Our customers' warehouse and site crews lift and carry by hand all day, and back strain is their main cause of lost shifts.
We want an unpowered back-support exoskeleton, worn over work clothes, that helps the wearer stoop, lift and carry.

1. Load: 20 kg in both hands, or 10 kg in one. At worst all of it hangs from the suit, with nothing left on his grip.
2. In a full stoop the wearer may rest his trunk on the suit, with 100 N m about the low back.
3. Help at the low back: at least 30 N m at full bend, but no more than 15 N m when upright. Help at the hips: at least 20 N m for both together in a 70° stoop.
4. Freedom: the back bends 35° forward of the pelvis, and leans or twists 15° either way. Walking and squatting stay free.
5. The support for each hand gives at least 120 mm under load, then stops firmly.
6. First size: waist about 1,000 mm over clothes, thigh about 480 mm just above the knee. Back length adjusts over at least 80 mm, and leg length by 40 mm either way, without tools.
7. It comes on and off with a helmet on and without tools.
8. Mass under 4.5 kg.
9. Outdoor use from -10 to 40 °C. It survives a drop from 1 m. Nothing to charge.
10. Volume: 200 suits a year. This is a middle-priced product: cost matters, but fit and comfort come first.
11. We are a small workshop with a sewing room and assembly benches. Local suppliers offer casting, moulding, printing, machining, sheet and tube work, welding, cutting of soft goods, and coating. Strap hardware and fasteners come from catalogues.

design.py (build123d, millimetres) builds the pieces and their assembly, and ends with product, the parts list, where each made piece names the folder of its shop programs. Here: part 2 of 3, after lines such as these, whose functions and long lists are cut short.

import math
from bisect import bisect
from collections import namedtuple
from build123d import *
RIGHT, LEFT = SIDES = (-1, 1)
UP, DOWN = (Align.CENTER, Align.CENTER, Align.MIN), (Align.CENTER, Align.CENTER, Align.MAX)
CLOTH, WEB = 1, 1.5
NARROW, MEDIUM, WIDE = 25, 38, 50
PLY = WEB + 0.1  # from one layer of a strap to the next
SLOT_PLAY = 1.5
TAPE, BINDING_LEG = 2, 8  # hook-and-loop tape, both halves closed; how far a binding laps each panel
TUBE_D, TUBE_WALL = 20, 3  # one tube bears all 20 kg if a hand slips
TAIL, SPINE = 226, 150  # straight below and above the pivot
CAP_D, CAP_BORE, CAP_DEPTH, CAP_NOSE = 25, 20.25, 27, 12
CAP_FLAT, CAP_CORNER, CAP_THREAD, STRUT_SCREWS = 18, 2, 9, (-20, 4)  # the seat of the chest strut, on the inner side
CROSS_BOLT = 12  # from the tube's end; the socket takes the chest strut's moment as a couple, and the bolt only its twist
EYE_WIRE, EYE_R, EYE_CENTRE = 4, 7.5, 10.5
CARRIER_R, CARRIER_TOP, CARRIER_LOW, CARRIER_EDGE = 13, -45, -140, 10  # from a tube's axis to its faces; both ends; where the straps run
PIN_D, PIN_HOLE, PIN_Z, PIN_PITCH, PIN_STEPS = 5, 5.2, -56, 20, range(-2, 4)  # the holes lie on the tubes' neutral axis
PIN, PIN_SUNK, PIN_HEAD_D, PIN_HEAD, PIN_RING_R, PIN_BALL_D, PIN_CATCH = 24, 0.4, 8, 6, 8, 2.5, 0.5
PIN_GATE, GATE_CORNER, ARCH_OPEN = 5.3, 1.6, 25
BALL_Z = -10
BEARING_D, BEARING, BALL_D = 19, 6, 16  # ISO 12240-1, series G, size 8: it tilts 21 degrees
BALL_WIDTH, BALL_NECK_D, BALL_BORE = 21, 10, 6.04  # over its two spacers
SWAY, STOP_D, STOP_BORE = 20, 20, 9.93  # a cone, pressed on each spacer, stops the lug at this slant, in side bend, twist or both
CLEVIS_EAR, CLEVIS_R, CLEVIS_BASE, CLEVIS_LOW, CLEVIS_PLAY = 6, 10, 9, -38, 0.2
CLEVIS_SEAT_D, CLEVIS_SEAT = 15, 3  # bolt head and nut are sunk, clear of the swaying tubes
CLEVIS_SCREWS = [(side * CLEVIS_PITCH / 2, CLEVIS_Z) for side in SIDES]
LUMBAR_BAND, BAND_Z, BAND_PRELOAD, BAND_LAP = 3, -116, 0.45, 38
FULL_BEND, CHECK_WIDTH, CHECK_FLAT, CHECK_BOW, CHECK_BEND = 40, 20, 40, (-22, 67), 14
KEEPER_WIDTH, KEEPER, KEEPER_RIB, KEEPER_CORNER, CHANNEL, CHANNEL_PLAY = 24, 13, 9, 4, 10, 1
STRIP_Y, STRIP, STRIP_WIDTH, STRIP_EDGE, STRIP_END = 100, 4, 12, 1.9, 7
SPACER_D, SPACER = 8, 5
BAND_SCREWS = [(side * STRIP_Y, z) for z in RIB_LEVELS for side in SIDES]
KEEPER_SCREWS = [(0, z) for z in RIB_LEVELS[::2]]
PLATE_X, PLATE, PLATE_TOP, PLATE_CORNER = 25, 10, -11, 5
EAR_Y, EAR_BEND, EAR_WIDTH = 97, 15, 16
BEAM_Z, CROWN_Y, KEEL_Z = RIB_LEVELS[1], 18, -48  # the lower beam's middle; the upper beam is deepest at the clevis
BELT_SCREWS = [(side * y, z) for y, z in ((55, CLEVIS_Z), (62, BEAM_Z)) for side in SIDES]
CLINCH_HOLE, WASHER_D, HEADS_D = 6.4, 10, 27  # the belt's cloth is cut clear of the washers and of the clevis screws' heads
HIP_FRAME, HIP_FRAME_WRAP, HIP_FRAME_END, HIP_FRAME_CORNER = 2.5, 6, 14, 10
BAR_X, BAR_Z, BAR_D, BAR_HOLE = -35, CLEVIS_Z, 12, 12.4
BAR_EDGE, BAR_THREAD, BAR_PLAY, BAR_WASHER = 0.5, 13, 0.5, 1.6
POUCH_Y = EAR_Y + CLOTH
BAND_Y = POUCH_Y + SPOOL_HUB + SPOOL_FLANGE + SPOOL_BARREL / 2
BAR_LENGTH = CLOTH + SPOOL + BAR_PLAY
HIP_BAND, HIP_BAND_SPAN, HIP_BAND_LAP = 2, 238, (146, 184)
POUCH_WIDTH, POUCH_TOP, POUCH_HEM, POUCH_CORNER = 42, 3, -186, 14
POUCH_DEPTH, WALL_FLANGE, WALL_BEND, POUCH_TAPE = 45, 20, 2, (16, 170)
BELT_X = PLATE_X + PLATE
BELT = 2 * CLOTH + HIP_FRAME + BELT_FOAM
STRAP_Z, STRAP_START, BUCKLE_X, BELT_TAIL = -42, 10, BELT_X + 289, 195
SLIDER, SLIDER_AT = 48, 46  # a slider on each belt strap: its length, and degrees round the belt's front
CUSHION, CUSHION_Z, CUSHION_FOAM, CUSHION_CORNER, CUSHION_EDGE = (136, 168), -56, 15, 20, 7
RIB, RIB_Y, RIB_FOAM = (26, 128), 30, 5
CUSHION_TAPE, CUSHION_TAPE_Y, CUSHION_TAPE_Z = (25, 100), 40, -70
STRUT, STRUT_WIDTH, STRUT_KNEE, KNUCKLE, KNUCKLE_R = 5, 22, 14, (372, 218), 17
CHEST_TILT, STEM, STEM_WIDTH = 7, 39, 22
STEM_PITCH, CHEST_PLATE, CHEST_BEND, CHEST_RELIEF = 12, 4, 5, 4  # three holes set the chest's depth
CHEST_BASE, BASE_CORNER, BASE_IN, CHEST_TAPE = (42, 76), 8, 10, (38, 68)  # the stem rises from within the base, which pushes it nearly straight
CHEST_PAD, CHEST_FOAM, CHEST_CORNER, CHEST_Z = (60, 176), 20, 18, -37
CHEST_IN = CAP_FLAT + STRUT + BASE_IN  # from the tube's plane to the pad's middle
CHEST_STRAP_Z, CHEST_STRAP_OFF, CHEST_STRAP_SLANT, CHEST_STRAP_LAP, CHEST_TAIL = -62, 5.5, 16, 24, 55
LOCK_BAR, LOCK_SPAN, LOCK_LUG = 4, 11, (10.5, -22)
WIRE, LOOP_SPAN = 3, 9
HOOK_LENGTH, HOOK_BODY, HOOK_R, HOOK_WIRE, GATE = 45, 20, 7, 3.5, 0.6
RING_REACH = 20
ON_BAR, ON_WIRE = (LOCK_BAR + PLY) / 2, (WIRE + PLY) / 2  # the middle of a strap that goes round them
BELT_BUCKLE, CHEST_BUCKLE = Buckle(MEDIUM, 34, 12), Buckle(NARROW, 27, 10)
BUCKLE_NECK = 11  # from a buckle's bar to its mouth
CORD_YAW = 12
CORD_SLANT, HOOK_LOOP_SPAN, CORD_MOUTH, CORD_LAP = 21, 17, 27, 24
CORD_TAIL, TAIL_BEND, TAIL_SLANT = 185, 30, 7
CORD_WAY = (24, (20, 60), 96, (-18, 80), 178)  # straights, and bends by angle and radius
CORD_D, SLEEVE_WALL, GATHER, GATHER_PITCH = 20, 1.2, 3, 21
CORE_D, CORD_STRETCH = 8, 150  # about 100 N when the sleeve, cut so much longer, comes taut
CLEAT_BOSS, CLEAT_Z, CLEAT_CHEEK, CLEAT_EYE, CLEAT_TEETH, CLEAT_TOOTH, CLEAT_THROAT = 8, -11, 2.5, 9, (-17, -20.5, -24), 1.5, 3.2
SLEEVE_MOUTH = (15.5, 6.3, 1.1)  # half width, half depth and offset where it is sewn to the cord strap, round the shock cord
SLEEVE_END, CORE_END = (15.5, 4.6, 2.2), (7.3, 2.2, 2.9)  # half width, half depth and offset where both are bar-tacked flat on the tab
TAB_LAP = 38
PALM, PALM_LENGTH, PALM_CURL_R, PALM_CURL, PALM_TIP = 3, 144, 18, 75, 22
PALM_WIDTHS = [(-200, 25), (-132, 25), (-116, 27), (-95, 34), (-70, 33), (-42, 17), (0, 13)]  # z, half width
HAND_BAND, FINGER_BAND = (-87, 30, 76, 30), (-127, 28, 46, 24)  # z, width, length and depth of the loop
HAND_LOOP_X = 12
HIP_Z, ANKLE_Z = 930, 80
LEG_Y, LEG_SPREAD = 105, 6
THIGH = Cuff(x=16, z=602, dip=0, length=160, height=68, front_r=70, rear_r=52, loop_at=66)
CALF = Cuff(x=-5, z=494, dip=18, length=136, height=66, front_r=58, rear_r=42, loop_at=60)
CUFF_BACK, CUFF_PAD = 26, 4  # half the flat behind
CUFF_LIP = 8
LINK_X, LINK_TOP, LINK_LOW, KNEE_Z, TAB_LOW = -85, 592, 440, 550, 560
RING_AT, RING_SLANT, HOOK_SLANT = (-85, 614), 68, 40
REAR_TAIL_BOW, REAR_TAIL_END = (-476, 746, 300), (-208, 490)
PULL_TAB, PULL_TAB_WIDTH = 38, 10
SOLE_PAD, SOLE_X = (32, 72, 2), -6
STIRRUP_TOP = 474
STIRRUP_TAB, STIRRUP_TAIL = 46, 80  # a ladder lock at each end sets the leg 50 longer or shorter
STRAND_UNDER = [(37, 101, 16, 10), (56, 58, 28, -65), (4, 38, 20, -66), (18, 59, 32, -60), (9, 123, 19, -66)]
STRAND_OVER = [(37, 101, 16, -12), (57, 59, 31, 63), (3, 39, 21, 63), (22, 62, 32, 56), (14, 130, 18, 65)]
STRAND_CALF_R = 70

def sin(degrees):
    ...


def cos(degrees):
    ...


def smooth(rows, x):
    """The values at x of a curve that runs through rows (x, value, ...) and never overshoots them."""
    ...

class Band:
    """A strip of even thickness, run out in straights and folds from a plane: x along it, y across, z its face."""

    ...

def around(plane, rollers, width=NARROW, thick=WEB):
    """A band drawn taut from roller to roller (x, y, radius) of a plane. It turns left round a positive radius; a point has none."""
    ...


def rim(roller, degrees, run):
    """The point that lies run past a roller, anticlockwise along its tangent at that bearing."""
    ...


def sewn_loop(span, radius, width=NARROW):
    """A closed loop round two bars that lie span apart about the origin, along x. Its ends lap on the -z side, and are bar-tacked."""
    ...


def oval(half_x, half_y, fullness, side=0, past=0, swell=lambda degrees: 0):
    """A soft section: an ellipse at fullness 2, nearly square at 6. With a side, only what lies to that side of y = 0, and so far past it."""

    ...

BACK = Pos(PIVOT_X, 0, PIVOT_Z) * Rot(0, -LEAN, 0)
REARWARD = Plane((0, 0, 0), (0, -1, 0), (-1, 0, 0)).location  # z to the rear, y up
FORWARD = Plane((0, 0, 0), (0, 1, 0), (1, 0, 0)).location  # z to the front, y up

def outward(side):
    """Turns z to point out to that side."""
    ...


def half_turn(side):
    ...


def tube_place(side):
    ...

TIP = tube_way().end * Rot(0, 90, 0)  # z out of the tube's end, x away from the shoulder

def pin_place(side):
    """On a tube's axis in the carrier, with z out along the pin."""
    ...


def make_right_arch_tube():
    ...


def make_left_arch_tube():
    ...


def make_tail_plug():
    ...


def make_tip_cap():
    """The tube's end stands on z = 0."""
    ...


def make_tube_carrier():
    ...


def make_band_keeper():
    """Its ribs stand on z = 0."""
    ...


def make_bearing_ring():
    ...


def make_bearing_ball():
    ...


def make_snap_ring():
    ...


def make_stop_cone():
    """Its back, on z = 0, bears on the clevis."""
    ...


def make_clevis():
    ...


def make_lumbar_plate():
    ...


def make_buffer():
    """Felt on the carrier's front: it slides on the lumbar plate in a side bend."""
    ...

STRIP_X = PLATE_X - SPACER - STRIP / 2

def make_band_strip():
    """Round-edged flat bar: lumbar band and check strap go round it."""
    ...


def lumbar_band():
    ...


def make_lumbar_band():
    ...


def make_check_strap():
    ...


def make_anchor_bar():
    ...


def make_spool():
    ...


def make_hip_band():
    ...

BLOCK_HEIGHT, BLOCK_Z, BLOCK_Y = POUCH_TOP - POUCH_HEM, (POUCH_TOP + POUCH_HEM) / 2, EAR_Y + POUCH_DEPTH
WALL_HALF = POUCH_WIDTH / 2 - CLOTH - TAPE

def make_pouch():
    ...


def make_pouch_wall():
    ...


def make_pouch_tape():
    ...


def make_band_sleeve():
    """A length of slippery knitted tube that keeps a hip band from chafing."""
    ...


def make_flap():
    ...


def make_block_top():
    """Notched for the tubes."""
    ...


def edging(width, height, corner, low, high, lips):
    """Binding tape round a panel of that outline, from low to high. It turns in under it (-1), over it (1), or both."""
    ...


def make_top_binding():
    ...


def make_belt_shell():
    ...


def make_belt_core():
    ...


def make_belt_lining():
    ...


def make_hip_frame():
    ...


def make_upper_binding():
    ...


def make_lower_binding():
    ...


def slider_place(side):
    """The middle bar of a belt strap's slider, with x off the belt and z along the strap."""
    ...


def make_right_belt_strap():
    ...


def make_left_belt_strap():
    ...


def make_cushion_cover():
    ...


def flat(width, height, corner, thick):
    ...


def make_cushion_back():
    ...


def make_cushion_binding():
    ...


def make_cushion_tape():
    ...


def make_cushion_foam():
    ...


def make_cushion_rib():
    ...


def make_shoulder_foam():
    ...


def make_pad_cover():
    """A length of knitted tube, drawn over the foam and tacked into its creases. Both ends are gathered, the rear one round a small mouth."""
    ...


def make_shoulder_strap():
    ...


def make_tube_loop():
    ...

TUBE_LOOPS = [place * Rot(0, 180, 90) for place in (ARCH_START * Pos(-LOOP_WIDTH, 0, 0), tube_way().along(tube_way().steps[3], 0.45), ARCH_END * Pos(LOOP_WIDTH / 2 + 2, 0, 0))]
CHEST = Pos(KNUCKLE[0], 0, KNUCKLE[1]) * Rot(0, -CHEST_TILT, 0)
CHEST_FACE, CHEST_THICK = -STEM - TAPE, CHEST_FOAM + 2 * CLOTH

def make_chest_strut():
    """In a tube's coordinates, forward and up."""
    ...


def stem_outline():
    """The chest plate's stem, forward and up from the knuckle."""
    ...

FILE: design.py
def base_outline():
    """The chest plate's base, inward and up from the stem's outer face. The stem is cut from its notch."""
    with BuildSketch() as outline:
        with Locations((BASE_IN, 0)):
            RectangleRounded(*CHEST_BASE, BASE_CORNER)
        with Locations((CHEST_PLATE + CHEST_BEND, 0)):
            Rectangle(CHEST_BASE[0], STEM_WIDTH + 2 * CHEST_RELIEF, align=(Align.MAX, Align.CENTER), mode=Mode.SUBTRACT)
            with GridLocations(0, STEM_WIDTH + CHEST_RELIEF, 1, 2):
                SlotCenterToCenter(CHEST_RELIEF / 2, CHEST_RELIEF, mode=Mode.SUBTRACT)
    return outline.sketch


def make_chest_plate():
    with BuildPart() as plate:
        extrude(Plane.YZ.offset(-STEM) * base_outline(), CHEST_PLATE, dir=(1, 0, 0))
        with BuildSketch(Plane.XZ.offset(-CHEST_PLATE - CHEST_BEND)):
            with Locations((-STEM, 0)):
                Rectangle(CHEST_PLATE, STEM_WIDTH, align=(Align.MIN, Align.CENTER))
        revolve(axis=Axis((CHEST_PLATE + CHEST_BEND - STEM, CHEST_PLATE + CHEST_BEND, 0), (0, 0, 1)), revolution_arc=90)
        extrude(Plane.XZ * stem_outline(), CHEST_PLATE, dir=(0, 1, 0))
    return plate.part


def make_chest_tape():
    return flat(*CHEST_TAPE, 1, TAPE)


def make_chest_panel():
    return flat(*CHEST_PAD, CHEST_CORNER, CLOTH)


def make_chest_foam():
    return flat(*CHEST_PAD, CHEST_CORNER, CHEST_FOAM)


def make_chest_binding():
    return edging(*CHEST_PAD, CHEST_CORNER, 0, CHEST_THICK, [-1, 1])


CHEST_SEAM = Plane(BACK.inverse() * tube_place(LEFT) * CHEST * Pos(CHEST_FACE + WEB / 2, -CHEST_IN - CHEST_PAD[0] / 2, CHEST_STRAP_Z))
CHEST_FRONT = Pos(CHEST_SEAM.origin.X, 0, CHEST_SEAM.origin.Z) * Rot(0, -CHEST_TILT, 0) * Pos(CHEST_STRAP_OFF, 0, 0)


def chest_strap(side):
    """From the chest buckle to the face of a pad, in the back's coordinates. The right one is sewn round its bar; the left one is drawn through by its tail."""
    band = Band(Plane(CHEST_FRONT * Plane((0, CHEST_BUCKLE.bar, 0), (0, -1, 0), (1, 0, 0)).location))
    band = band.eye(ON_BAR, 10) if side == RIGHT else band.fold(180, ON_BAR).run(CHEST_TAIL).eye(ON_WIRE, 8)
    band = band.turned().run(4).fold(-CHEST_STRAP_SLANT, 12)
    return band.onto(CHEST_SEAM.origin, CHEST_SEAM.x_dir, 20).run(CHEST_STRAP_LAP).on(side)


def make_right_chest_strap():
    return chest_strap(RIGHT).solid()


def make_left_chest_strap():
    return chest_strap(LEFT).solid()


# Arm cords and grips

CORD_LOCK = Rot(0, -CORD_SLANT, 0) * Pos(0, 0, EYE_WIRE / 2 + 0.05 - HOOK_LENGTH - HOOK_LOOP_SPAN - LOCK_SPAN)


def cord_place(side):
    """The wire of the eye at a tube's tip, with z upright."""
    eye = tube_place(side) * TIP * Pos(0, 0, CAP_NOSE + EYE_CENTRE + EYE_R)
    return Pos(eye.position) * Rot(0, 0, side * CORD_YAW)


CORE_X = ON_BAR + PLY / 2 - CORE_D / 2  # the shock cord lies behind the cord strap
ON_BOSS = (CLEAT_BOSS + CORE_D) / 2


def cord_way():
    band = Band(Plane(CORD_LOCK * Plane((CORE_X, 0, -CORD_MOUTH), (0, 0, -1), (1, 0, 0)).location))
    for step in CORD_WAY:
        band.fold(*step) if isinstance(step, tuple) else band.run(step)
    return band


GRIP = cord_way().end * Rot(0, -90, 0)  # z up the cord, x forward


def cord_strap():
    """From inside the sleeve's mouth up round the snap hook's bar, and down round the cleat's; its end laps it, and is bar-tacked."""
    cleat, hook, outer = (0, LOCK_SPAN, ON_BAR), (0, LOCK_SPAN + HOOK_LOOP_SPAN, ON_WIRE), ON_BAR + PLY
    lap = rim(cleat, math.degrees(math.asin((outer - ON_WIRE) / HOOK_LOOP_SPAN)), HOOK_LOOP_SPAN - LOCK_BAR)
    return around(Plane(CORD_LOCK * Plane.XZ.location), [(outer, -CORD_MOUTH - CORD_LAP), (*cleat[:2], outer), hook, cleat, lap])


def make_cord_strap():
    return cord_strap().solid()


def cord_section(along, d, mouth, end):
    """Place, half width, half depth and roundness of what is round in the cord's middle, and lies flat on the tab at its end."""
    way = cord_way()
    upper, middle, lower = (*mouth[:2], 0, mouth[2], 0), (d / 2, d / 2, 0, 0, 1), (end[1], end[0], end[2], 0, 0)
    stations = (0, CORD_LAP, 2 * CORD_LAP, way.length - 2 * CORD_LAP, way.length - CORD_LAP, way.length)
    wide, deep, x, y, share = smooth([(at, *row) for at, row in zip(stations, (upper, upper, middle, middle, lower, lower))], along)
    return way.at(along) * FORWARD * Pos(x, y), wide, deep, share


def gathered(inset, past=0):
    length, sections = cord_way().length, []
    for k in range(65):
        along = -past + (length + 2 * past) * k / 64
        place, wide, deep, share = cord_section(along, CORD_D, SLEEVE_MOUTH, SLEEVE_END)
        wave = 360 * along / GATHER_PITCH + 70 * sin(4.3 * along)

        def swell(degrees):
            return GATHER * share**2 * sin(wave + 75 * sin(degrees + 2.9 * along)) * (0.7 + 0.3 * cos(2 * degrees + 7 * along))

        sections.append(place * oval(wide - inset, deep - inset, 5 - 3 * share, swell=swell))
    with BuildPart() as form:
        loft(sections)
    return form.part


def make_cord_sleeve():
    with BuildPart() as sleeve:
        add(gathered(0))
        add(gathered(SLEEVE_WALL, 0.5), mode=Mode.SUBTRACT)
    return sleeve.part


def make_shock_cord():
    """From the tab, which it laps, up the sleeve and round the cleat's boss; its sealed tail hangs before the chest."""
    way, flat_end = cord_way(), 2 * CORD_LAP
    rising = Band(Plane(way.at(way.length - flat_end) * Rot(0, 0, 180))).run(way.steps[-1].length - flat_end).follow(way.steps[-2::-1])
    rising.run(CORD_MOUTH + CLEAT_Z).fold(-180, ON_BOSS).run(CORD_MOUTH + CLEAT_Z).fold(CORD_SLANT - TAIL_SLANT, TAIL_BEND).run(CORD_TAIL)
    sections = [cord_section(way.length - flat_end + (flat_end - 1) * k / 8, CORE_D, CORE_END, CORE_END) for k in range(9)]
    faces = [place * oval(wide, deep, 2) for place, wide, deep, _ in sections]
    with BuildPart() as core:
        sweep(faces[0], rising.path())
        loft(faces)
    return core.part


def cord_tab():
    """Sewn into the sleeve's lower end with the shock cord, it carries the palm pad."""
    return Band(Plane((0, 0, CORD_LAP), (0, 0, -1), (0, -1, 0))).run(CORD_LAP + TAB_LAP)


def make_cord_tab():
    return cord_tab().solid()


def palm_pad():
    """Its end curls under the load with the fingers."""

    def edges(point):
        [half] = smooth(PALM_WIDTHS, point.Z)
        return -half, half

    band = Band(Plane((0, (WEB + PALM) / 2, -2), (0, 0, -1), (0, -1, 0)), thick=PALM, edges=edges)
    return band.run(PALM_LENGTH).fold(PALM_CURL, PALM_CURL_R).run(PALM_TIP)


def make_palm_pad():
    return palm_pad().solid()


HAND_LOOP = Pos(HAND_LOOP_X, 0, (HAND_BAND[3] + PLY) / 2 + ON_WIRE) * Rot(0, 90, 0)


def hand_band():
    """Sewn round one bar of its loop, it goes round the hand, through the loop and back, and closes with hook-and-loop tape."""
    _, width, length, depth = HAND_BAND
    ahead, behind = (side_view(HAND_LOOP * Pos(0, 0, way * LOOP_SPAN / 2), ON_WIRE) for way in (1, -1))
    front, rear, over_front, over_rear = ((way * (length - depth) / 2, 0, radius) for radius in ((WEB - depth) / 2, (depth - WEB) / 2 + PLY) for way in (1, -1))
    return around(Plane.XZ, [rim(over_front, 10, -2), over_front, ahead, front, rear, behind, over_rear, rim(over_rear, 130, 2)], width)


def make_hand_band():
    return hand_band().solid()


def finger_band():
    _, width, length, depth = FINGER_BAND
    return sewn_loop(length - depth, (depth - WEB) / 2, width)


def make_finger_band():
    return finger_band().solid()


def grip_loop_place(sizes, lap=0):
    return Pos(0, WEB / 2 + PALM + lap + sizes[3] / 2, sizes[0]) * outward(LEFT)


# Legs

REAR_LOCK = Pos(BAR_X, 0, BAR_Z - HIP_BAND_SPAN - LOCK_SPAN) * Rot(0, 0, 180)
RING = Pos(RING_AT[0], 0, RING_AT[1]) * Rot(0, -RING_SLANT, 0)
REAR_HOOK = Pos((RING * Pos(0, 0, RING_REACH)).position) * Rot(0, -HOOK_SLANT, 0) * Pos(0, 0, -WIRE / 2 - 0.05)


def side_view(place, radius):
    return place.position.X, place.position.Z, radius


def rear_strap():
    """From its tail through the ladder lock, and down to the snap hook."""
    rollers = [REAR_TAIL_END, REAR_TAIL_BOW, side_view(BACK * REAR_LOCK, -ON_BAR), side_view(REAR_HOOK * Pos(0, 0, HOOK_LENGTH), -ON_WIRE)]
    return around(Plane.XZ, rollers).eye(-ON_WIRE).turned().eye(ON_WIRE, 12)


def make_rear_strap():
    return rear_strap().solid()


def pull_tab():
    x, z, _ = side_view(BACK * REAR_LOCK * Pos(LOCK_LUG[0], 0, LOCK_LUG[1]), 0)
    return around(Plane.XZ, [(x - 6, z - PULL_TAB), (x, z, ON_WIRE)], PULL_TAB_WIDTH).eye(ON_WIRE, PULL_TAB / 2)


def make_pull_tab():
    return pull_tab().solid()


def cuff_place(cuff, side):
    """A right cuff is a left one turned over."""
    return Pos(cuff.x, side * LEG_Y, cuff.z) * Rot(0, cuff.dip, 0) * Rot(90 - 90 * side, 0, 0)


def cuff_rollers(cuff, grow, way=1):
    """The rounds of a cuff's plan: front, outer rear and inner rear."""
    rear = cuff.rear_r - cuff.length / 2
    return (cuff.length / 2 - cuff.front_r, 0, way * (cuff.front_r + grow)), *((rear, y, way * (cuff.rear_r + grow)) for y in (CUFF_BACK, -CUFF_BACK))


def cuff_layer(cuff, under, thick):
    """It ends just ahead of the loop on each side, and only the strap goes on round the front."""
    front, outer, inner = cuff_rollers(cuff, -under - thick / 2)
    end = cuff.loop_at - CUFF_LIP
    return around(Plane.XY, [rim(front, end, -2), front, outer, inner, front, rim(front, -end, 2)], cuff.height, thick)


def cuff_loop_place(cuff):
    return Pos(cuff.length / 2 - cuff.front_r, 0, 0) * Rot(0, 0, cuff.loop_at) * Pos(cuff.front_r + ON_WIRE + 1, 0, 0) * Rot(90, 0, 0)


def cuff_strap(cuff):
    """Sewn round one bar of the loop, it goes round the leg, through the loop and back, and closes with hook-and-loop tape."""
    ahead, behind = ((*tuple((cuff_loop_place(cuff) * Pos(0, 0, way * LOOP_SPAN / 2)).position)[:2], ON_WIRE) for way in (1, -1))
    front, outer, inner = cuff_rollers(cuff, WEB / 2, -1)
    over_front, over_outer, _ = cuff_rollers(cuff, WEB / 2 + PLY)
    return around(Plane.XY, [rim(over_front, 20, -2), over_front, ahead, front, inner, outer, front, behind, over_outer, rim(over_outer, 160, 2)], WIDE)


def make_thigh_cuff():
    return cuff_layer(THIGH, 0, CLOTH).solid()


def make_thigh_pad():
    return cuff_layer(THIGH, CLOTH, CUFF_PAD).solid()


def make_thigh_strap():
    return cuff_strap(THIGH).solid()


def make_calf_cuff():
    return cuff_layer(CALF, 0, CLOTH).solid()


def make_calf_pad():
    return cuff_layer(CALF, CLOTH, CUFF_PAD).solid()


def make_calf_strap():
    return cuff_strap(CALF).solid()


KNEE_X = THIGH.x - THIGH.length / 2 - 2.5 * WEB


def knee_link():
    """Joins both cuffs behind the knee, and takes the stirrup's tabs below them."""
    calf = Plane(cuff_place(CALF, LEFT) * Pos(-CALF.length / 2 - 1.5 * WEB, 0, 0))
    band = Band(Plane((KNEE_X, 0, LINK_TOP), (0, 0, -1), (1, 0, 0)), WIDE)
    return band.onto(calf.origin, calf.x_dir, 20).onto((LINK_X, 0, 0), (1, 0, 0), 20).run_to(LINK_LOW)


def make_knee_link():
    return knee_link().solid()


def ring_tab():
    """Sewn between the thigh strap and the knee link."""
    bend = 6
    return around(Plane.XZ, [(KNEE_X + WEB, TAB_LOW), (KNEE_X + WEB - bend, LINK_TOP + 1, bend), (*RING_AT, ON_WIRE)]).eye(ON_WIRE, 8)


def make_ring_tab():
    return ring_tab().solid()


def foot_place(side):
    foot_y = LEG_Y + STIRRUP_TOP * sin(LEG_SPREAD)
    return Pos(0, side * foot_y, SOLE_PAD[1] / 2 * sin(LEG_SPREAD)) * Rot(side * LEG_SPREAD, 0, 0)


def rise(band, strand):
    """From under the shoe to the ladder lock behind the calf."""
    for straight, *fold in strand:
        band.run(straight).fold(*fold)
    return band.onto((LINK_X - WEB, 0, 0), (1, 0, 0), STRAND_CALF_R).run_to(STIRRUP_TOP).run(-STIRRUP_TAB - LOCK_SPAN)


SOLE = Plane((SOLE_X, 0, SOLE_PAD[2] + WEB / 2), (0, -1, 0), (0, 0, 1))


def stirrup():
    """One strap: from a tail behind the calf round the shin, across the instep, under the shoe, and up again the other way round."""

    def threaded(band):
        way = -math.copysign(1, Plane(band.end).z_dir.X)
        return band.fold(way * 180, ON_BAR).run(STIRRUP_TAIL).eye(way * ON_WIRE, 8)

    return threaded(rise(threaded(rise(Band(SOLE), STRAND_OVER)).turned(), STRAND_UNDER))


def make_stirrup():
    return stirrup().solid()


def stirrup_locks():
    ends = [Plane(rise(Band(start), strand).end) for start, strand in ((SOLE, STRAND_OVER), (SOLE.rotated((0, 0, 180)), STRAND_UNDER))]
    return [Plane(end.origin, (-1, 0, 0), end.x_dir).location * Pos(ON_BAR, 0, 0) for end in ends]


def stirrup_tab():
    """Sewn to the knee link, and round the upper bar of a ladder lock, in whose coordinates it lies."""
    return Band(Plane((-ON_BAR, 0, LOCK_SPAN + STIRRUP_TAB), (0, 0, -1), (1, 0, 0))).run(STIRRUP_TAB).eye(ON_BAR, STIRRUP_TAB / 2)


def make_stirrup_tab():
    return stirrup_tab().solid()


def make_sole_pad():
    return flat(SOLE_PAD[0], SOLE_PAD[1], 4, SOLE_PAD[2])


# Bought strap hardware


def wire_loop(corners, radius, d=WIRE):
    """A closed loop of round wire through corners (y, z)."""
    with BuildPart() as loop:
        with BuildLine(Plane.YZ) as way:
            FilletPolyline(corners, radius=radius, close=True)
        first = way.wire()
        with BuildSketch(Plane(first @ 0, z_dir=first % 0)):
            Circle(d / 2)
        sweep()
    return loop.part


def strap_loop(upper, lower, high, low, d=WIRE):
    """A wire loop whose bars take straps of those widths, at those heights."""
    top, bottom = (upper + SLOT_PLAY) / 2 + d, (lower + SLOT_PLAY) / 2 + d
    return wire_loop([(top, high), (-top, high), (-bottom, low), (bottom, low)], d, d)


def make_cuff_loop():
    return strap_loop(WIDE, WIDE, LOOP_SPAN / 2, -LOOP_SPAN / 2)


def make_hand_loop():
    return strap_loop(HAND_BAND[1], HAND_BAND[1], LOOP_SPAN / 2, -LOOP_SPAN / 2)


def make_belt_slider():
    with BuildPart() as slider:
        add(strap_loop(MEDIUM, MEDIUM, SLIDER / 2, -SLIDER / 2))
        Cylinder(WIRE / 2 - 0.05, MEDIUM + SLOT_PLAY + 2 * WIRE, rotation=(90, 0, 0))
    return slider.part


def make_d_ring():
    half = (NARROW + SLOT_PLAY) / 2 + WIRE
    with BuildPart() as ring:
        with BuildLine(Plane.YZ):
            legs = FilletPolyline((half, RING_REACH - half), (half, 0), (-half, 0), (-half, RING_REACH - half), radius=WIRE)
            ThreePointArc((-half, RING_REACH - half), (0, RING_REACH), (half, RING_REACH - half))
        with BuildSketch(Plane(legs @ 0, z_dir=legs % 0)):
            Circle(WIRE / 2)
        sweep()
    return ring.part


HOOK_CENTRE = HOOK_R - HOOK_WIRE / 2


def make_snap_hook():
    """The inside of its bow lies at the origin, its throat opens toward +x, and its strap eye is at the top."""
    swivel = HOOK_LENGTH - 9
    with BuildPart() as hook:
        with BuildLine(Plane.XZ):
            bow = CenterArc((0, HOOK_CENTRE), HOOK_R, 165, 195)
            Line(bow @ 0, bow @ 0 - (bow % 0) * 17)
        with BuildSketch(Plane.YZ):
            with Locations((0, -HOOK_WIRE / 2)):
                Circle(HOOK_WIRE / 2)
        sweep()
        with Locations((0, 0, HOOK_BODY)):
            Cone(5.5, 3.5, swivel - HOOK_BODY + 1, align=UP)
        add(strap_loop(NARROW, NARROW - 6, HOOK_LENGTH, swivel))
    return hook.part


def make_hook_gate():
    """The spring leaf that shuts the hook's throat."""
    nose = HOOK_R - HOOK_WIRE / 2
    with BuildPart() as gate:
        with BuildSketch(Plane.XZ):
            Polygon((nose, HOOK_CENTRE), (nose, HOOK_BODY), (nose - GATE, HOOK_BODY), (nose - GATE, HOOK_CENTRE), align=None)
        extrude(amount=HOOK_WIRE / 2, both=True)
    return gate.part


def make_ladder_lock():
    """The strap is drawn round the bar at the origin, and jams under the lip at +x."""
    inner = NARROW + SLOT_PLAY
    with BuildPart() as lock:
        with BuildSketch(Plane.XZ.offset(inner / 2)) as cheek:
            Polygon((-3.5, LOCK_SPAN + 4), (-3.5, -8), (3, -18), (7, -18), (7, -6), (3.5, LOCK_SPAN + 4), align=None)
            fillet(cheek.vertices(), 2)
        extrude(amount=3)
        mirror(about=Plane.XZ)
        with Locations((0, 0, 0), (0, 0, LOCK_SPAN)):
            Cylinder(LOCK_BAR / 2, inner + 1, rotation=(90, 0, 0))
        with Locations((ON_BAR + PLY / 2 + 1.5, 0, -13)):
            Box(3, inner + 1, 7)
        with Locations(Pos(LOCK_LUG[0], 0, LOCK_LUG[1]) * Rot(0, -33, 0)):
            add(strap_loop(PULL_TAB_WIDTH, PULL_TAB_WIDTH, 9, 0, 2.6))
    return lock.part


def make_cord_cleat():
    """The cord turns round its boss, and the pull draws the tail into a toothed vee. Its strap bar lies as a ladder lock's."""
    boss, inner, eye, low = CORE_X - ON_BOSS, CORE_D / 2 + 0.1, LOCK_SPAN - CLEAT_EYE, CLEAT_TEETH[-1] - 1
    front, rear, throat = ON_BAR, boss - ON_BOSS - CORE_D / 2 - 1, boss - CLEAT_BOSS / 2 + 1
    with BuildPart() as cleat:
        with BuildSketch(Plane.XZ.offset(inner)) as cheek:
            Polygon((front, eye + 1), (boss - CLEAT_BOSS, eye + 1), (rear, CLEAT_Z + CLEAT_BOSS), (rear, low), (boss, low), (front, CLEAT_Z - CLEAT_BOSS / 2), align=None)
            fillet(cheek.vertices(), 1)
        extrude(amount=CLEAT_CHEEK)
        with BuildSketch(*[Plane.XY.offset(z) for z in CLEAT_TEETH]):
            Polygon((rear + 1, -inner), (throat, -inner), (throat, -CLEAT_THROAT / 2), align=None)
        extrude(amount=CLEAT_TOOTH)
        mirror(about=Plane.XZ)
        with Locations((boss, 0, CLEAT_Z)):
            Cylinder(CLEAT_BOSS / 2 - 0.05, 2 * inner + 1, rotation=(90, 0, 0))
        add(strap_loop(NARROW, NARROW, LOCK_SPAN, eye, LOCK_BAR))
    return cleat.part


def buckle_end(buckle, way, reach):
    """The end of a side-release buckle that takes the strap, along y."""
    with BuildPart() as end:
        with BuildSketch(Plane.YZ):
            with Locations((way * (buckle.bar + 3 - reach / 2), 0)):
                RectangleRounded(reach, buckle.strap + 9, 4)
        extrude(amount=buckle.thick / 2, both=True)
        fillet(end.edges().group_by(Axis.X)[0] + end.edges().group_by(Axis.X)[-1], 2)
        with Locations((0, way * buckle.bar, 0)):
            Box(buckle.thick, 12, buckle.strap + SLOT_PLAY, mode=Mode.SUBTRACT)
            Cylinder(LOCK_BAR / 2, buckle.strap + 3)
    return end.part


def buckle_socket(buckle):
    mouth = buckle.bar - BUCKLE_NECK
    with BuildPart() as socket:
        add(buckle_end(buckle, -1, buckle.bar + 3 + mouth))
        with Locations((0, 3, 0)):
            Box(buckle.thick - 4, 2 * mouth + 2, buckle.strap + 4, mode=Mode.SUBTRACT)
        with Locations(*[Pos(0, -2, way * (buckle.strap / 2 + 8)) * FORWARD for way in (1, -1)]):
            Cylinder(11, buckle.thick, mode=Mode.SUBTRACT)
    return socket.part


def buckle_plug(buckle):
    mouth, half = buckle.bar - BUCKLE_NECK, buckle.strap / 2
    with BuildPart() as plug:
        add(buckle_end(buckle, 1, 13.9))
        with BuildSketch(Plane.YZ):
            with Locations((mouth + 1, 0)):
                Rectangle(2 * mouth - 4, 5, align=(Align.MAX, Align.CENTER))
            Polygon((mouth + 1, half + 1.8), (7, half + 1.8), (7, half + 4.4), (-4, half + 4.4), (-11, half), (-11, half - 2), (mouth + 1, half - 1), align=None)
            mirror(about=Plane.XZ)
        extrude(amount=buckle.thick / 2 - 2.1, both=True)
    return plug.part


def make_belt_buckle_socket():
    return buckle_socket(BELT_BUCKLE)


def make_belt_buckle_plug():
    return buckle_plug(BELT_BUCKLE)


def make_chest_buckle_socket():
    return buckle_socket(CHEST_BUCKLE)


def make_chest_buckle_plug():
    return buckle_plug(CHEST_BUCKLE)


# Bought fasteners


def make_eye_screw():
    with BuildPart() as eye:
        Cylinder(5 / 2, 10, align=DOWN)
        Cone(5.5, 3.5, 3.5, align=UP)
        with Locations(Pos(0, 0, EYE_CENTRE) * FORWARD):
            Torus(EYE_R, EYE_WIRE / 2)
    return eye.part


def screw(d, length, head_d, head, key, button):
    with BuildPart() as part:
        with BuildSketch(Plane.XZ):
            with BuildLine():
                shank = Polyline((0, head), (0, -length), (d / 2 - 0.6, -length), (d / 2, 0.6 - length), (d / 2, 0), (head_d / 2, 0), (head_d / 2, 0.4 if button else head - 0.5))
                crown = RadiusArc(shank @ 1, (key * 0.65, head), -head_d * 0.6) if button else Line(shank @ 1, (head_d / 2 - 0.5, head))
                Line(crown @ 1, (0, head))
            make_face()
        revolve(axis=Axis.Z)
        with BuildSketch(Plane.XY.offset(head)):
            RegularPolygon(key / 2, 6, major_radius=False)
        extrude(amount=-0.55 * head, mode=Mode.SUBTRACT)
    return part.part


def button_screw(d, length):
    """ISO 7380."""
    return screw(d, length, *{5: (9.5, 2.75, 3), 6: (10.5, 3.3, 4)}[d], button=True)


def cap_screw(d, length):
    """ISO 4762."""
    return screw(d, length, *{5: (8.5, 5, 4), 6: (10, 6, 5)}[d], button=False)


def nut(d, flats, high, crown_d=0, crown=0, domed=False):
    with BuildPart() as part:
        with BuildSketch():
            RegularPolygon(flats / 2, 6, major_radius=False)
        extrude(amount=high)
        if crown:
            Cylinder(crown_d / 2, crown, align=UP)
            fillet(part.edges().sort_by(Axis.Z)[-1], crown_d / 2 - 0.2 if domed else 0.7)
        Cylinder(d / 2, 6.2 if domed else high + crown, align=UP, mode=Mode.SUBTRACT)
    return part.part


def make_clinch_nut():
    with BuildPart() as part:
        Cylinder(8.7 / 2, 2, align=UP)
        Cylinder(CLINCH_HOLE / 2, 0.9, align=DOWN)
        Hole(5 / 2)
    return part.part


def washer(d, bore, thick):
    with BuildPart() as part:
        Cylinder(d / 2, thick, align=UP)
        Hole(bore / 2)
    return part.part


def make_locating_pin():
    """From a tube's axis out along z. It rests in both walls; a sprung ball behind the near one keeps it in, and it pulls out by its ring."""
    nose = PIN_SUNK - TUBE_D / 2
    with BuildPart() as pin:
        with Locations((0, 0, nose)):
            Cylinder(PIN_D / 2, PIN, align=UP)
        chamfer(pin.edges().sort_by(Axis.Z)[0], PIN_SUNK)
        with Locations(((PIN_BALL_D - PIN_D) / 2 - PIN_CATCH, 0, TUBE_D / 2 - TUBE_WALL - PIN_BALL_D / 2)):
            Sphere(PIN_BALL_D / 2)
        with Locations((0, 0, nose + PIN)):
            Cylinder(PIN_HEAD_D / 2, PIN_HEAD, align=UP)
        with Locations(Pos(0, 0, nose + PIN + PIN_HEAD / 2 + PIN_RING_R) * FORWARD):
            Torus(PIN_RING_R, 0.8, rotation=(0, 0, 90))
    return pin.part


if __name__ == "__main__":

    def each(shape, places):
        return [place * shape for place in places]

    def pair(shape, place):
        """The right copy, then the left one."""
        return each(shape, map(place, SIDES))

    def on_plate(x, spots, facing):
        return [BACK * Pos(x, y, z) * facing for y, z in spots]

    def on_bar(side, y):
        return BACK * Pos(BAR_X, side * y, BAR_Z)

    def cross_bolt(side):
        return tube_place(side) * TIP * Pos(0, 0, -CROSS_BOLT)

    def behind_leg(side):
        return Pos(0, side * BAND_Y, 0)

    def grip_place(side):
        return cord_place(side) * GRIP * half_turn(side)

    def hand_place(side):
        """With the band's loop toward the thumb."""
        return grip_place(side) * grip_loop_place(HAND_BAND) * half_turn(side)

    def pouch_place(side):
        return BACK * Pos(BAR_X, side * EAR_Y, 0) * half_turn(side)

    def cap_place(side):
        return tube_place(side) * TIP * half_turn(side)

    def knuckle(side):
        """Between strut and stem, with y inward."""
        return tube_place(side) * CHEST * Rot(90 + 90 * side, 0, 0) * Pos(0, CAP_FLAT + STRUT, 0)

    def chest_pad(side):
        return tube_place(side) * CHEST * Pos(CHEST_FACE - CHEST_THICK, -side * CHEST_IN, CHEST_Z) * FORWARD

    hooks = [cord_place(side) * Rot(0, 180 - CORD_SLANT, 0) * Pos(0, 0, -EYE_WIRE / 2 - 0.05) for side in SIDES] + [behind_leg(side) * REAR_HOOK for side in SIDES]
    leg_locks = [foot_place(side) * place for place in stirrup_locks() for side in SIDES]
    ball, block_top = BACK * Pos(0, 0, BALL_Z), BACK * Pos(BAR_X, 0, POUCH_TOP)
    cushion = BACK * Pos(BELT_X + BELT + TAPE + CLOTH, 0, CUSHION_Z) * FORWARD
    belt_buckle, chest_buckle = BACK * Pos(BUCKLE_X, 0, STRAP_Z), BACK * CHEST_FRONT * Pos(ON_BAR, 0, 0)
    clevis_seat = BALL_WIDTH / 2 + CLEVIS_EAR - CLEVIS_SEAT

    assembly = Compound(children=[
        tube_place(RIGHT) * make_right_arch_tube(),  # Right arch tube-1
        tube_place(LEFT) * make_left_arch_tube(),  # Left arch tube-1
        *pair(make_tail_plug(), lambda side: tube_place(side) * Pos(0, 0, -TAIL)),  # Tail plug
        *pair(make_tip_cap(), cap_place),  # Tip cap
        *pair(button_screw(5, 30), lambda side: cross_bolt(side) * Pos(-CAP_D / 2, 0, 0) * REARWARD),  # Cross bolt
        *pair(nut(5, 8, 4, 7.6, 10, domed=True), lambda side: cross_bolt(side) * Pos(CAP_D / 2, 0, 0) * FORWARD),  # Dome nut
        *pair(make_eye_screw(), lambda side: tube_place(side) * TIP * Pos(0, 0, CAP_NOSE)),  # Eye screw
        BACK * make_tube_carrier(),  # Tube carrier-1
        *pair(make_locating_pin(), lambda side: BACK * pin_place(side)),  # Locating pin
        BACK * Pos(CARRIER_R, 0, BEAM_Z) * FORWARD * make_buffer(),  # Buffer-1
        BACK * Pos(-CARRIER_R, 0, 0) * REARWARD * make_band_keeper(),  # Band keeper-1
        *each(button_screw(5, 25), on_plate(-CARRIER_R - KEEPER, KEEPER_SCREWS, REARWARD)),  # Keeper screw
        ball * make_bearing_ring(),  # Bearing ring-1
        ball * make_bearing_ball(),  # Bearing ball-1
        ball * Pos(0, BEARING / 2, 0) * outward(LEFT) * make_snap_ring(),  # Snap ring-1
        *pair(make_stop_cone(), lambda side: ball * Pos(0, side * BALL_WIDTH / 2, 0) * outward(-side)),  # Stop cone
        BACK * make_clevis(),  # Clevis-1
        ball * Pos(0, -clevis_seat, 0) * outward(RIGHT) * cap_screw(6, 35),  # Pivot bolt-1
        ball * Pos(0, clevis_seat, 0) * outward(LEFT) * nut(6, 10, 5.2, 9.4, 7),  # Pivot nut-1
        BACK * make_lumbar_plate(),  # Lumbar plate-1
        BACK * make_hip_frame(),  # Hip frame-1
        *each(make_clinch_nut(), on_plate(BELT_X + CLOTH + HIP_FRAME, BELT_SCREWS, FORWARD)),  # Clinch nut
        *each(washer(WASHER_D, 5.3, CLOTH), on_plate(BELT_X, BELT_SCREWS, FORWARD)),  # Plate washer
        *each(button_screw(5, 16), on_plate(PLATE_X, BELT_SCREWS, REARWARD)),  # Plate screw
        *each(button_screw(6, 20), on_plate(BELT_X, CLEVIS_SCREWS, FORWARD)),  # Clevis screw
        BACK * make_lumbar_band(),  # Lumbar band-1
        BACK * make_check_strap(),  # Check strap-1
        *each(washer(SPACER_D, 5.3, SPACER), on_plate(PLATE_X, BAND_SCREWS, REARWARD)),  # Band spacer
        *pair(make_band_strip(), lambda side: BACK * Pos(STRIP_X, side * STRIP_Y, 0) * REARWARD),  # Band strip
        *each(button_screw(5, 20), on_plate(STRIP_X - STRIP / 2, BAND_SCREWS, REARWARD)),  # Band screw
        *pair(make_anchor_bar(), lambda side: on_bar(side, EAR_Y + BAR_LENGTH / 2) * outward(side)),  # Anchor bar
        *pair(button_screw(6, 20), lambda side: on_bar(side, EAR_Y - PLATE) * outward(-side)),  # Ear screw
        *pair(make_spool(), lambda side: on_bar(side, POUCH_Y) * outward(side)),  # Spool
        *pair(washer(18, 6.4, BAR_WASHER), lambda side: on_bar(side, EAR_Y + BAR_LENGTH) * outward(side)),  # Bar washer
        *pair(button_screw(6, 12), lambda side: on_bar(side, EAR_Y + BAR_LENGTH + BAR_WASHER) * outward(side)),  # Bar screw
        *pair(make_hip_band(), lambda side: on_bar(side, BAND_Y)),  # Hip band
        *pair(make_band_sleeve(), lambda side: BACK * Pos(BAR_X, side * BAND_Y, 0)),  # Band sleeve
        *pair(make_pouch_wall(), pouch_place),  # Pouch wall
        *each(make_pouch_tape(), [pouch_place(side) * Pos(way * WALL_HALF, WALL_FLANGE - POUCH_TAPE[0] / 2, BLOCK_Z) * facing for way, facing in ((1, FORWARD), (-1, REARWARD)) for side in SIDES]),  # Pouch tape
        *pair(make_pouch(), pouch_place),  # Pouch
        BACK * make_flap(),  # Flap-1
        block_top * make_block_top(),  # Block top-1
        block_top * make_top_binding(),  # Top binding-1
        BACK * make_belt_shell(),  # Belt shell-1
        BACK * make_belt_core(),  # Belt core-1
        BACK * make_belt_lining(),  # Belt lining-1
        BACK * make_upper_binding(),  # Upper binding-1
        BACK * make_lower_binding(),  # Lower binding-1
        BACK * make_right_belt_strap(),  # Right belt strap-1
        BACK * make_left_belt_strap(),  # Left belt strap-1
        *pair(make_belt_slider(), lambda side: BACK * slider_place(side)),  # Belt slider
        belt_buckle * make_belt_buckle_socket(),  # Belt buckle socket-1
        belt_buckle * make_belt_buckle_plug(),  # Belt buckle plug-1
        *pair(make_cushion_tape(), lambda side: BACK * Pos(BELT_X + BELT, side * CUSHION_TAPE_Y, CUSHION_TAPE_Z) * FORWARD),  # Cushion tape
        cushion * Pos(0, 0, -CLOTH) * make_cushion_back(),  # Cushion back-1
        cushion * make_cushion_foam(),  # Cushion foam-1
        *pair(make_cushion_rib(), lambda side: cushion * Pos(side * RIB_Y, 0, CUSHION_FOAM)),  # Cushion rib
        cushion * make_cushion_cover(),  # Cushion cover-1
        cushion * make_cushion_binding(),  # Cushion binding-1
        *pair(make_shoulder_foam(), tube_place),  # Shoulder foam
        *pair(make_pad_cover(), tube_place),  # Pad cover
        *pair(make_shoulder_strap(), tube_place),  # Shoulder strap
        *each(make_tube_loop(), [tube_place(side) * place for place in TUBE_LOOPS for side in SIDES]),  # Tube loop
        *pair(make_chest_strut(), lambda side: tube_place(side) * Plane.XZ.offset(side * (CAP_FLAT + STRUT / 2) - STRUT / 2).location),  # Chest strut
        *each(button_screw(5, 12), [cap_place(side) * Pos(0, CAP_FLAT + STRUT, z) * outward(LEFT) for z in STRUT_SCREWS for side in SIDES]),  # Strut screw
        *pair(make_chest_plate(), knuckle),  # Chest plate
        *pair(button_screw(6, 20), lambda side: knuckle(side) * Pos(0, -STRUT, 0) * outward(RIGHT)),  # Knuckle bolt
        *pair(nut(6, 10, 5.2, 9.4, 7), lambda side: knuckle(side) * Pos(0, CHEST_PLATE, 0) * outward(LEFT)),  # Knuckle nut
        *pair(make_chest_tape(), lambda side: knuckle(side) * Pos(CHEST_FACE, BASE_IN, 0) * FORWARD),  # Chest tape
        *each(make_chest_panel(), [chest_pad(side) * Pos(0, 0, z) for z in (CHEST_THICK - CLOTH, 0) for side in SIDES]),  # Chest panel
        *pair(make_chest_foam(), lambda side: chest_pad(side) * Pos(0, 0, CLOTH)),  # Chest foam
        *pair(make_chest_binding(), chest_pad),  # Chest binding
        BACK * make_right_chest_strap(),  # Right chest strap-1
        BACK * make_left_chest_strap(),  # Left chest strap-1
        chest_buckle * make_chest_buckle_socket(),  # Chest buckle socket-1
        chest_buckle * make_chest_buckle_plug(),  # Chest buckle plug-1
        *each(make_ladder_lock(), [behind_leg(side) * BACK * REAR_LOCK for side in SIDES] + leg_locks),  # Ladder lock
        *each(make_snap_hook(), hooks),  # Snap hook
        *each(make_hook_gate(), hooks),  # Hook gate
        *pair(make_cord_cleat(), lambda side: cord_place(side) * CORD_LOCK),  # Cord cleat
        *pair(make_cord_strap(), cord_place),  # Cord strap
        *pair(make_cord_sleeve(), cord_place),  # Cord sleeve
        *pair(make_shock_cord(), cord_place),  # Shock cord
        *pair(make_cord_tab(), grip_place),  # Cord tab
        *pair(make_palm_pad(), grip_place),  # Palm pad
        *pair(make_hand_band(), hand_place),  # Hand band
        *pair(make_hand_loop(), lambda side: hand_place(side) * HAND_LOOP),  # Hand loop
        *pair(make_finger_band(), lambda side: grip_place(side) * grip_loop_place(FINGER_BAND, PLY)),  # Finger band
        *pair(make_rear_strap(), behind_leg),  # Rear strap
        *pair(make_pull_tab(), behind_leg),  # Pull tab
        *pair(make_d_ring(), lambda side: behind_leg(side) * RING),  # D-ring
        *pair(make_ring_tab(), behind_leg),  # Ring tab
        *pair(make_thigh_cuff(), lambda side: cuff_place(THIGH, side)),  # Thigh cuff
        *pair(make_thigh_pad(), lambda side: cuff_place(THIGH, side)),  # Thigh pad
        *pair(make_thigh_strap(), lambda side: cuff_place(THIGH, side)),  # Thigh strap
        *pair(make_calf_cuff(), lambda side: cuff_place(CALF, side)),  # Calf cuff
        *pair(make_calf_pad(), lambda side: cuff_place(CALF, side)),  # Calf pad
        *pair(make_calf_strap(), lambda side: cuff_place(CALF, side)),  # Calf strap
        *each(make_cuff_loop(), [cuff_place(cuff, side) * cuff_loop_place(cuff) for cuff in (THIGH, CALF) for side in SIDES]),  # Cuff loop
        *pair(make_knee_link(), lambda side: Pos(0, side * LEG_Y, 0)),  # Knee link
        *each(make_stirrup_tab(), leg_locks),  # Stirrup tab
        *pair(make_stirrup(), foot_place),  # Stirrup
        *pair(make_sole_pad(), lambda side: foot_place(side) * Pos(SOLE_X, 0, 0)),  # Sole pad
    ])

    def made(names, material, finish, **more):
        return {name: {"folder": name.lower().replace(" ", "_"), "material": material, "finish": finish, **more} for name in names.split(", ")}

    def bought(names, article, material, finish, **more):
        return {name: {"bought": article, "material": material, "finish": finish, **more} for name in names.split(", ")}

    def male(d, pitch, start, end):
        return [{"male": True, "d": d, "pitch": pitch, "from": [0, 0, start], "to": [0, 0, end]}]

    def copies(names, *numbers):
        return [f"{name}-{number}" for name in names.split(", ") for number in numbers]

    def point(place):
        return [round(v, 3) for v in place.position]

    def way(place, x, y, z):
        return [round(v, 5) for v in (place * Pos(x, y, z)).position - place.position]

    AHEAD, BEHIND, ABOVE, BELOW, TO_LEFT, TO_RIGHT = (1, 0, 0), (-1, 0, 0), (0, 0, 1), (0, 0, -1), (0, 1, 0), (0, -1, 0)
    CLOTH_BLACK, WEBBING_BLACK, CUFF_GREY = "#2a292c fabric", "#18181b fabric", "#38373b fabric"
    LIMBS = (RIGHT, "right", "Right", 1), (LEFT, "left", "Left", 2)

    band_cut = 5 * round(((lumbar_band().length - 2 * BAND_LAP) / (1 + BAND_PRELOAD) + 2 * BAND_LAP) / 5)
    pieces = {
        **made("Right arch tube, Left arch tube", "aluminium 6061-T6", "#202023 paint"),
        **made("Tip cap, Tube carrier, Band keeper, Clevis, Band strip, Anchor bar, Hip frame, Chest strut", "aluminium 6061-T6", "black anodised"),
        **made("Lumbar plate, Chest plate", "aluminium 5052-H32", "black anodised"),
        **made("Spool, Stop cone", "acetal (POM)", "black plastic"),
        **made("Sole pad", "rubber NR", "black rubber"),
        **made("Buffer", "felt", "#18181b felt"),
        **made("Belt core, Cushion foam, Cushion rib, Shoulder foam, Chest foam, Thigh pad, Calf pad", "foam", "#2b2b2d foam"),
        **made("Palm pad", "leather", "#18181b leather"),
        **made("Pouch, Pouch wall, Flap, Block top, Belt shell, Belt lining, Cushion back, Cushion cover, Chest panel", "fabric", CLOTH_BLACK),
        **made("Thigh cuff, Calf cuff", "fabric", CUFF_GREY),
        **made("Check strap, Right belt strap, Left belt strap, Shoulder strap, Tube loop, Right chest strap, Left chest strap", "fabric", WEBBING_BLACK),
        **made("Cord strap, Cord tab, Hand band, Finger band, Rear strap, Pull tab, Ring tab, Thigh strap, Calf strap, Knee link, Stirrup tab, Stirrup", "fabric", WEBBING_BLACK),
        **bought("Upper binding, Lower binding", "piped binding tape, by the metre", "fabric", WEBBING_BLACK),
        **bought("Top binding, Cushion binding, Chest binding", "binding tape, by the metre", "fabric", WEBBING_BLACK),
        **bought("Pouch tape, Cushion tape, Chest tape", "hook-and-loop tape, both halves, by the metre", "fabric", WEBBING_BLACK),
        **bought("Pad cover", "tubular stretch knit 60, by the metre", "fabric", CLOTH_BLACK),
        **bought("Band sleeve", "tubular stretch knit 45, by the metre", "fabric", CLOTH_BLACK),
        **bought("Cord sleeve", "tubular polyester webbing 32, by the metre", "fabric", WEBBING_BLACK),
        **bought("Shock cord", "shock cord 8, by the metre", "rubber NR", "black rubber"),
        **bought("Lumbar band", f"woven latex webbing 25 x 3, 100 N at 100%, by the metre, cut {band_cut} long", "rubber NR", WEBBING_BLACK),
        **bought("Hip band", "woven latex webbing 25 x 2, 60 N at 100%, by the metre", "rubber NR", WEBBING_BLACK),
        **bought("Bearing ring, Bearing ball", "spherical plain bearing GE 8 FW, stainless, PTFE lined, with misalignment spacers of bore 6", "stainless steel 420", "stainless steel"),
        **bought("Snap ring", "snap ring for bores SB 19", "stainless spring steel 301", "stainless steel", flexible=True),
        **bought("Locating pin", f"ball detent pin {PIN_D} x {PIN} with pull ring", "stainless steel 304", "stainless steel"),
        **bought("Eye screw", "eye screw M5x10, thread lock", "stainless steel 316", "stainless steel", threads=male(5, 0.8, 0, -10)),
        **bought("Snap hook", "swivel snap hook 25", "stainless steel 304", "stainless steel"),
        **bought("Hook gate", "swivel snap hook 25", "stainless spring steel 301", "stainless steel", flexible=True),
        **bought("D-ring", "welded D-ring 25", "stainless steel 304", "stainless steel"),
        **bought("Cuff loop", "strap loop 50", "acetal (POM)", "black plastic"),
        **bought("Hand loop", "strap loop 30", "acetal (POM)", "black plastic"),
        **bought("Belt slider", "strap slider 38", "acetal (POM)", "black plastic"),
        **bought("Cord cleat", "jam cleat for cord 8, with strap eye 25", "PA6", "black plastic"),
        **bought("Ladder lock", "ladder lock 25", "acetal (POM)", "black plastic"),
        **bought("Belt buckle socket, Belt buckle plug", "side-release buckle 38", "acetal (POM)", "black plastic"),
        **bought("Chest buckle socket, Chest buckle plug", "side-release buckle 25", "acetal (POM)", "black plastic"),
        **bought("Tail plug", "finned tube plug 20 x 3", "LDPE", "black plastic", flexible=True),
        **bought("Band spacer", "spacer 8 x 5.3 x 5", "stainless steel 304", "stainless steel"),
        **bought("Bar washer", "large washer ISO 7093 M6", "stainless steel 304", "stainless steel"),
    }
    locked = {
        "Cross bolt": "ISO7380 M5x30", "Keeper screw": "ISO7380 M5x25", "Plate screw": "ISO7380 M5x16", "Clevis screw": "ISO7380 M6x20",
        "Band screw": "ISO7380 M5x20", "Strut screw": "ISO7380 M5x12", "Ear screw": "ISO7380 M6x20", "Bar screw": "ISO7380 M6x12",
    }
    others = {
        "Dome nut": "DIN1587 M5", "Pivot bolt": "ISO4762 M6x35", "Pivot nut": "ISO7040 M6", "Knuckle bolt": "ISO7380 M6x20", "Knuckle nut": "ISO7040 M6",
        "Clinch nut": "CLINCH M5", "Plate washer": "ISO7089 M5",
    }
    for name, article in (locked | others).items():
        pieces |= bought(name, article + " thread lock" * (name in locked), "stainless steel 304", "stainless steel")

    # Cloth and webbing go with the part of the wearer that they lie on; belt buckle, hooks and cuffs, which open by hand, stay shut
    bodies = {
        "right foot": [],
        "pelvis": [
            *copies("Lumbar plate, Hip frame, Clevis, Bearing ball, Pivot bolt, Pivot nut, Flap, Block top, Top binding", 1),
            *copies("Belt shell, Belt core, Belt lining, Upper binding, Lower binding, Right belt strap, Left belt strap", 1),
            *copies("Belt buckle socket, Belt buckle plug, Cushion back, Cushion foam, Cushion cover, Cushion binding", 1),
            *copies("Stop cone, Clevis screw, Belt slider, Band strip, Anchor bar, Ear screw, Spool, Bar washer, Bar screw, Hip band, Band sleeve, Pouch wall, Pouch, Cushion rib, Cushion tape", 1, 2),
            *copies("Plate screw, Plate washer, Clinch nut, Pouch tape", 1, 2, 3, 4), *copies("Band spacer, Band screw", *range(1, 7)),
        ],
        "frame": [*copies("Tube carrier, Buffer, Band keeper, Bearing ring, Snap ring, Lumbar band, Check strap", 1), *copies("Keeper screw", 1, 2)],
    }
    # One half of each hook-and-loop tape is sewn or stuck to each of its two pieces
    joins = [
        *[[name, "Hip frame-1", "press"] for name in copies("Clinch nut", 1, 2, 3, 4)],
        *[[name, "Belt shell-1", "sew"] for name in copies("Upper binding, Lower binding, Right belt strap, Left belt strap", 1)],
        *[["Belt lining-1", tape, "sew"] for tape in copies("Upper binding, Lower binding", 1)],
        *[[name, "Cushion binding-1", "sew"] for name in copies("Cushion cover, Cushion back", 1)], *[[name, "Top binding-1", "sew"] for name in copies("Flap, Block top", 1)],
        ["Belt core-1", "Belt lining-1", "glue"], ["Hip frame-1", "Belt shell-1", "glue"], ["Cushion foam-1", "Cushion back-1", "glue"],
        ["Belt buckle socket-1", "Right belt strap-1", "tie"], ["Belt buckle plug-1", "Left belt strap-1", "tie"],
        ["Chest buckle socket-1", "Right chest strap-1", "sew"], ["Chest buckle plug-1", "Left chest strap-1", "tie"],
        ["Bearing ring-1", "Tube carrier-1", "press"], ["Snap ring-1", "Tube carrier-1", "snap"], ["Buffer-1", "Tube carrier-1", "glue"],
        *[[name, "Bearing ball-1", "press"] for name in copies("Stop cone", 1, 2)],
        *[[loop, name, "tie"] for loop in copies("Lumbar band, Check strap", 1) for name in ("Tube carrier-1", *copies("Band strip", 1, 2))],
    ]
    joints, cables, slings = [], [], [[loop, "pelvis", "frame"] for loop in copies("Lumbar band, Check strap", 1)]

    for side, name, Name, k in LIMBS:
        tube, rear_lock = f"{Name} arch tube-1", f"Ladder lock-{k}"
        tabs, tab_locks = copies("Stirrup tab", k, k + 2), copies("Ladder lock", k + 2, k + 4)
        bodies |= {
            f"{name} arch": [
                tube, *copies("Locating pin, Tail plug, Tip cap, Cross bolt, Dome nut, Eye screw, Shoulder foam, Pad cover, Shoulder strap", k), *copies("Tube loop", k, k + 2, k + 4),
                *copies("Chest strut, Chest plate, Knuckle bolt, Knuckle nut, Chest tape, Chest foam, Chest binding", k), *copies("Strut screw, Chest panel", k, k + 2),
                f"{Name} chest strap-1", "Chest buckle socket-1" if side == RIGHT else "Chest buckle plug-1",
            ],
            f"{name} foot": [f"Sole pad-{k}"],
            f"{name} shank": [*copies("Calf cuff, Calf pad, Calf strap, Knee link, Stirrup", k), f"Cuff loop-{k + 2}", *tabs, *tab_locks],
            f"{name} thigh": [*copies("Thigh cuff, Thigh pad, Thigh strap, Cuff loop, Ring tab, D-ring, Rear strap, Pull tab", k), *copies("Snap hook, Hook gate", k + 2), rear_lock],
            f"{name} cord": copies("Snap hook, Hook gate, Cord strap, Cord cleat, Cord sleeve, Shock cord", k),
            f"{name} cord end": [f"Cord tab-{k}"],
            f"{name} grip": copies("Palm pad, Hand band, Hand loop, Finger band", k),
        }
        for how, pairs in {
            "press": [("Tail plug", tube)],
            "snap": [("Locating pin", tube)],
            "clamp": [("Cord cleat", "Shock cord")],
            "glue": [("Cushion rib", "Cushion foam-1"), ("Shoulder foam", "Pad cover"), ("Chest tape", "Chest plate"), ("Chest foam", "Chest panel")],
            "tie": [(f"{Name} belt strap-1", "Belt slider"), ("Rear strap", rear_lock), ("Hip band", "Spool"), ("Hip band", rear_lock), *[("Stirrup", lock) for lock in tab_locks]],
            "sew": [
                *[(tape, panel) for tape in copies("Pouch tape", k, k + 2) for panel in ("Pouch", "Pouch wall")], ("Pouch", "Flap-1"), ("Band sleeve", "Pouch wall"),
                ("Cushion tape", "Belt lining-1"), ("Cushion tape", "Cushion back-1"), ("Shoulder strap", "Pad cover"), *[(loop, "Shoulder strap") for loop in copies("Tube loop", k, k + 2, k + 4)],
                ("Chest tape", "Chest panel"), *[(panel, "Chest binding") for panel in copies("Chest panel", k, k + 2)], (f"{Name} chest strap-1", "Chest panel"),
                ("Cord strap", "Cord cleat"), ("Cord sleeve", "Cord strap"), ("Cord sleeve", "Cord tab"), ("Shock cord", "Cord tab"),
                ("Palm pad", "Cord tab"), ("Hand band", "Palm pad"), ("Hand band", "Hand loop"), ("Finger band", "Palm pad"), ("Pull tab", rear_lock),
                ("Thigh pad", "Thigh cuff"), ("Thigh strap", "Thigh cuff"), ("Thigh strap", "Cuff loop"), ("Calf pad", "Calf cuff"), ("Calf strap", "Calf cuff"), ("Calf strap", f"Cuff loop-{k + 2}"),
                ("Ring tab", "Thigh strap"), ("Knee link", "Ring tab"), ("Knee link", "Calf strap"), *[(tab, "Knee link") for tab in tabs], *zip(tabs, tab_locks), ("Stirrup", "Sole pad"),
            ],
        }.items():
            joins += [[*(copy if copy[-1].isdigit() else f"{copy}-{k}" for copy in both), how] for both in pairs]
        slings += [[f"Hip band-{k}", "pelvis", f"{name} thigh"]]
        slings += [[copy, f"{name} cord", f"{name} cord end"] for copy in copies("Cord sleeve, Shock cord", k)]

        # The wearer's ankle, knee and hip; the chain runs up the right leg and down the left.
        leg = [
            ("ankle", f"{name} foot", f"{name} shank", [SOLE_X, point(foot_place(side))[1], ANKLE_Z], 1, [-15, 25], {"flexes": f"Stirrup-{k}"}),
            ("knee", f"{name} shank", f"{name} thigh", [KNEE_X, side * LEG_Y, KNEE_Z], -1, [0, 120], {"flexes": f"Knee link-{k}"}),
            ("hip", f"{name} thigh", "pelvis", [0, side * LEG_Y, HIP_Z], 1, [-15, 120], {"hosted": True}),
        ]
        for joint, lower, upper, at, sense, limits, bearing in leg[::-side]:
            on, moves = (lower, upper)[::-side]
            joints.append({"name": f"{name} {joint}", "type": "hinge", "on": on, "moves": moves, "at": at, "axis": [0, -side * sense, 0], "range": limits, "holds_by": "hand", **bearing})

    # Lean is the forward bend, from the buffer until the check strap is taut; tilt is the side bend and turn the twist, both up to the stop cones.
    joints.append({"name": "lumbar", "type": "ball", "on": "pelvis", "moves": "frame", "at": point(ball), "axis": way(BACK, *ABOVE),
                   "range": {"lean": [-FULL_BEND, 0], "tilt": [-SWAY, SWAY], "turn": [-SWAY, SWAY]}, "holds_by": "hand"})
    stops = [{"joint": "lumbar.lean", "at": 0, "between": ["Buffer-1", "Lumbar plate-1"]}]
    stops += [{"joint": f"lumbar.{sway}", "at": side * SWAY, "between": ["Tube carrier-1", f"Stop cone-{k}"]} for sway in ("tilt", "turn") for side, _, _, k in LIMBS]

    for side, name, Name, k in LIMBS:
        # The chest buckle holds both arches shut against the ends of their gates; undone, it lets them swing open
        joints.append({"name": f"{name} arch", "type": "hinge", "on": "frame", "moves": f"{name} arch", "at": point(BACK * pin_place(side)), "axis": way(tube_place(side), 0, 0, side),
                       "range": [0, ARCH_OPEN], "holds_by": ["Chest buckle plug-1", "Chest buckle socket-1"]})
        stops += [{"joint": f"{name} arch", "at": at, "between": [f"Locating pin-{k}", "Tube carrier-1"]} for at in (0, ARCH_OPEN)]

        cord, tab = cord_place(side), grip_place(side) * Pos(0, 0, (CORD_LAP - TAB_LAP) / 2)
        mouth = point(Pos(0, 0, (CORD_LAP + TAB_LAP) / 2) * tab)
        joints += [
            {"name": f"{name} swing", "type": "hinge", "on": f"{name} arch", "moves": f"{name} cord", "at": point(cord), "axis": way(cord, *TO_RIGHT), "slack": True},
            {"name": f"{name} stretch", "type": "cord", "on": f"{name} cord", "moves": f"{name} cord end", "at": mouth, "axis": BELOW, "range": [0, CORD_STRETCH]},
            {"name": f"{name} wrist", "type": "hinge", "on": f"{name} cord end", "moves": f"{name} grip", "at": point(grip_place(side) * Pos(0, 0, -TAB_LAP / 2)), "axis": way(cord, *TO_LEFT),
             "range": [-30, 45], "flexes": f"Palm pad-{k}", "holds_by": "hand"},
        ]
        cables.append({"d": CORE_D / 2, "finish": "black rubber", "through": [[f"{name} cord", mouth, BELOW], [f"{name} cord end", point(Pos(0, 0, CORD_LAP) * tab), BELOW]]})

    def put(names, direction, travel, place=BACK):
        return {"put": names, "from": way(place, *direction), "travel": travel}

    def laid(how, *names):
        return [{"put": [name], "in_place": how} for name in names]

    def clip_on(number):
        return {"put": copies("Snap hook, Hook gate", number), "path": [way(hooks[number - 1], *move) for move in ((-2.5, 0, -3), (0, 0, -5), (-25, 0, 0))]}

    def arch_steps(side, Name, k):
        tip, cap, stem = tube_place(side) * TIP, cap_place(side), knuckle(side)
        return {"group": f"{Name} arch", "steps": [
            {"put": [f"{Name} arch tube-1"]}, put([f"Tail plug-{k}"], BELOW, 15, tube_place(side)), put([f"Tip cap-{k}"], ABOVE, 35, tip),
            put([f"Cross bolt-{k}"], BEHIND, 35, tip), put([f"Dome nut-{k}"], AHEAD, 10, tip), put([f"Eye screw-{k}"], ABOVE, 15, tip),
            put([f"Chest strut-{k}"], TO_LEFT, 15, cap), put(copies("Strut screw", k, k + 2), TO_LEFT, 20, cap),
            put([f"Chest plate-{k}"], TO_LEFT, 15, stem), put([f"Knuckle bolt-{k}"], TO_RIGHT, 20, stem), put([f"Knuckle nut-{k}"], TO_LEFT, 12, stem),
        ]}

    def strip_steps(*numbers):
        """Spacers and screws of both band strips, by their numbers on the right."""
        right, left = numbers, [number + 1 for number in numbers]
        return [put(copies("Band spacer", *right), TO_RIGHT, 15), put(copies("Band spacer", *left), TO_LEFT, 15), put(copies("Band screw", *right, *left), BEHIND, 25)]
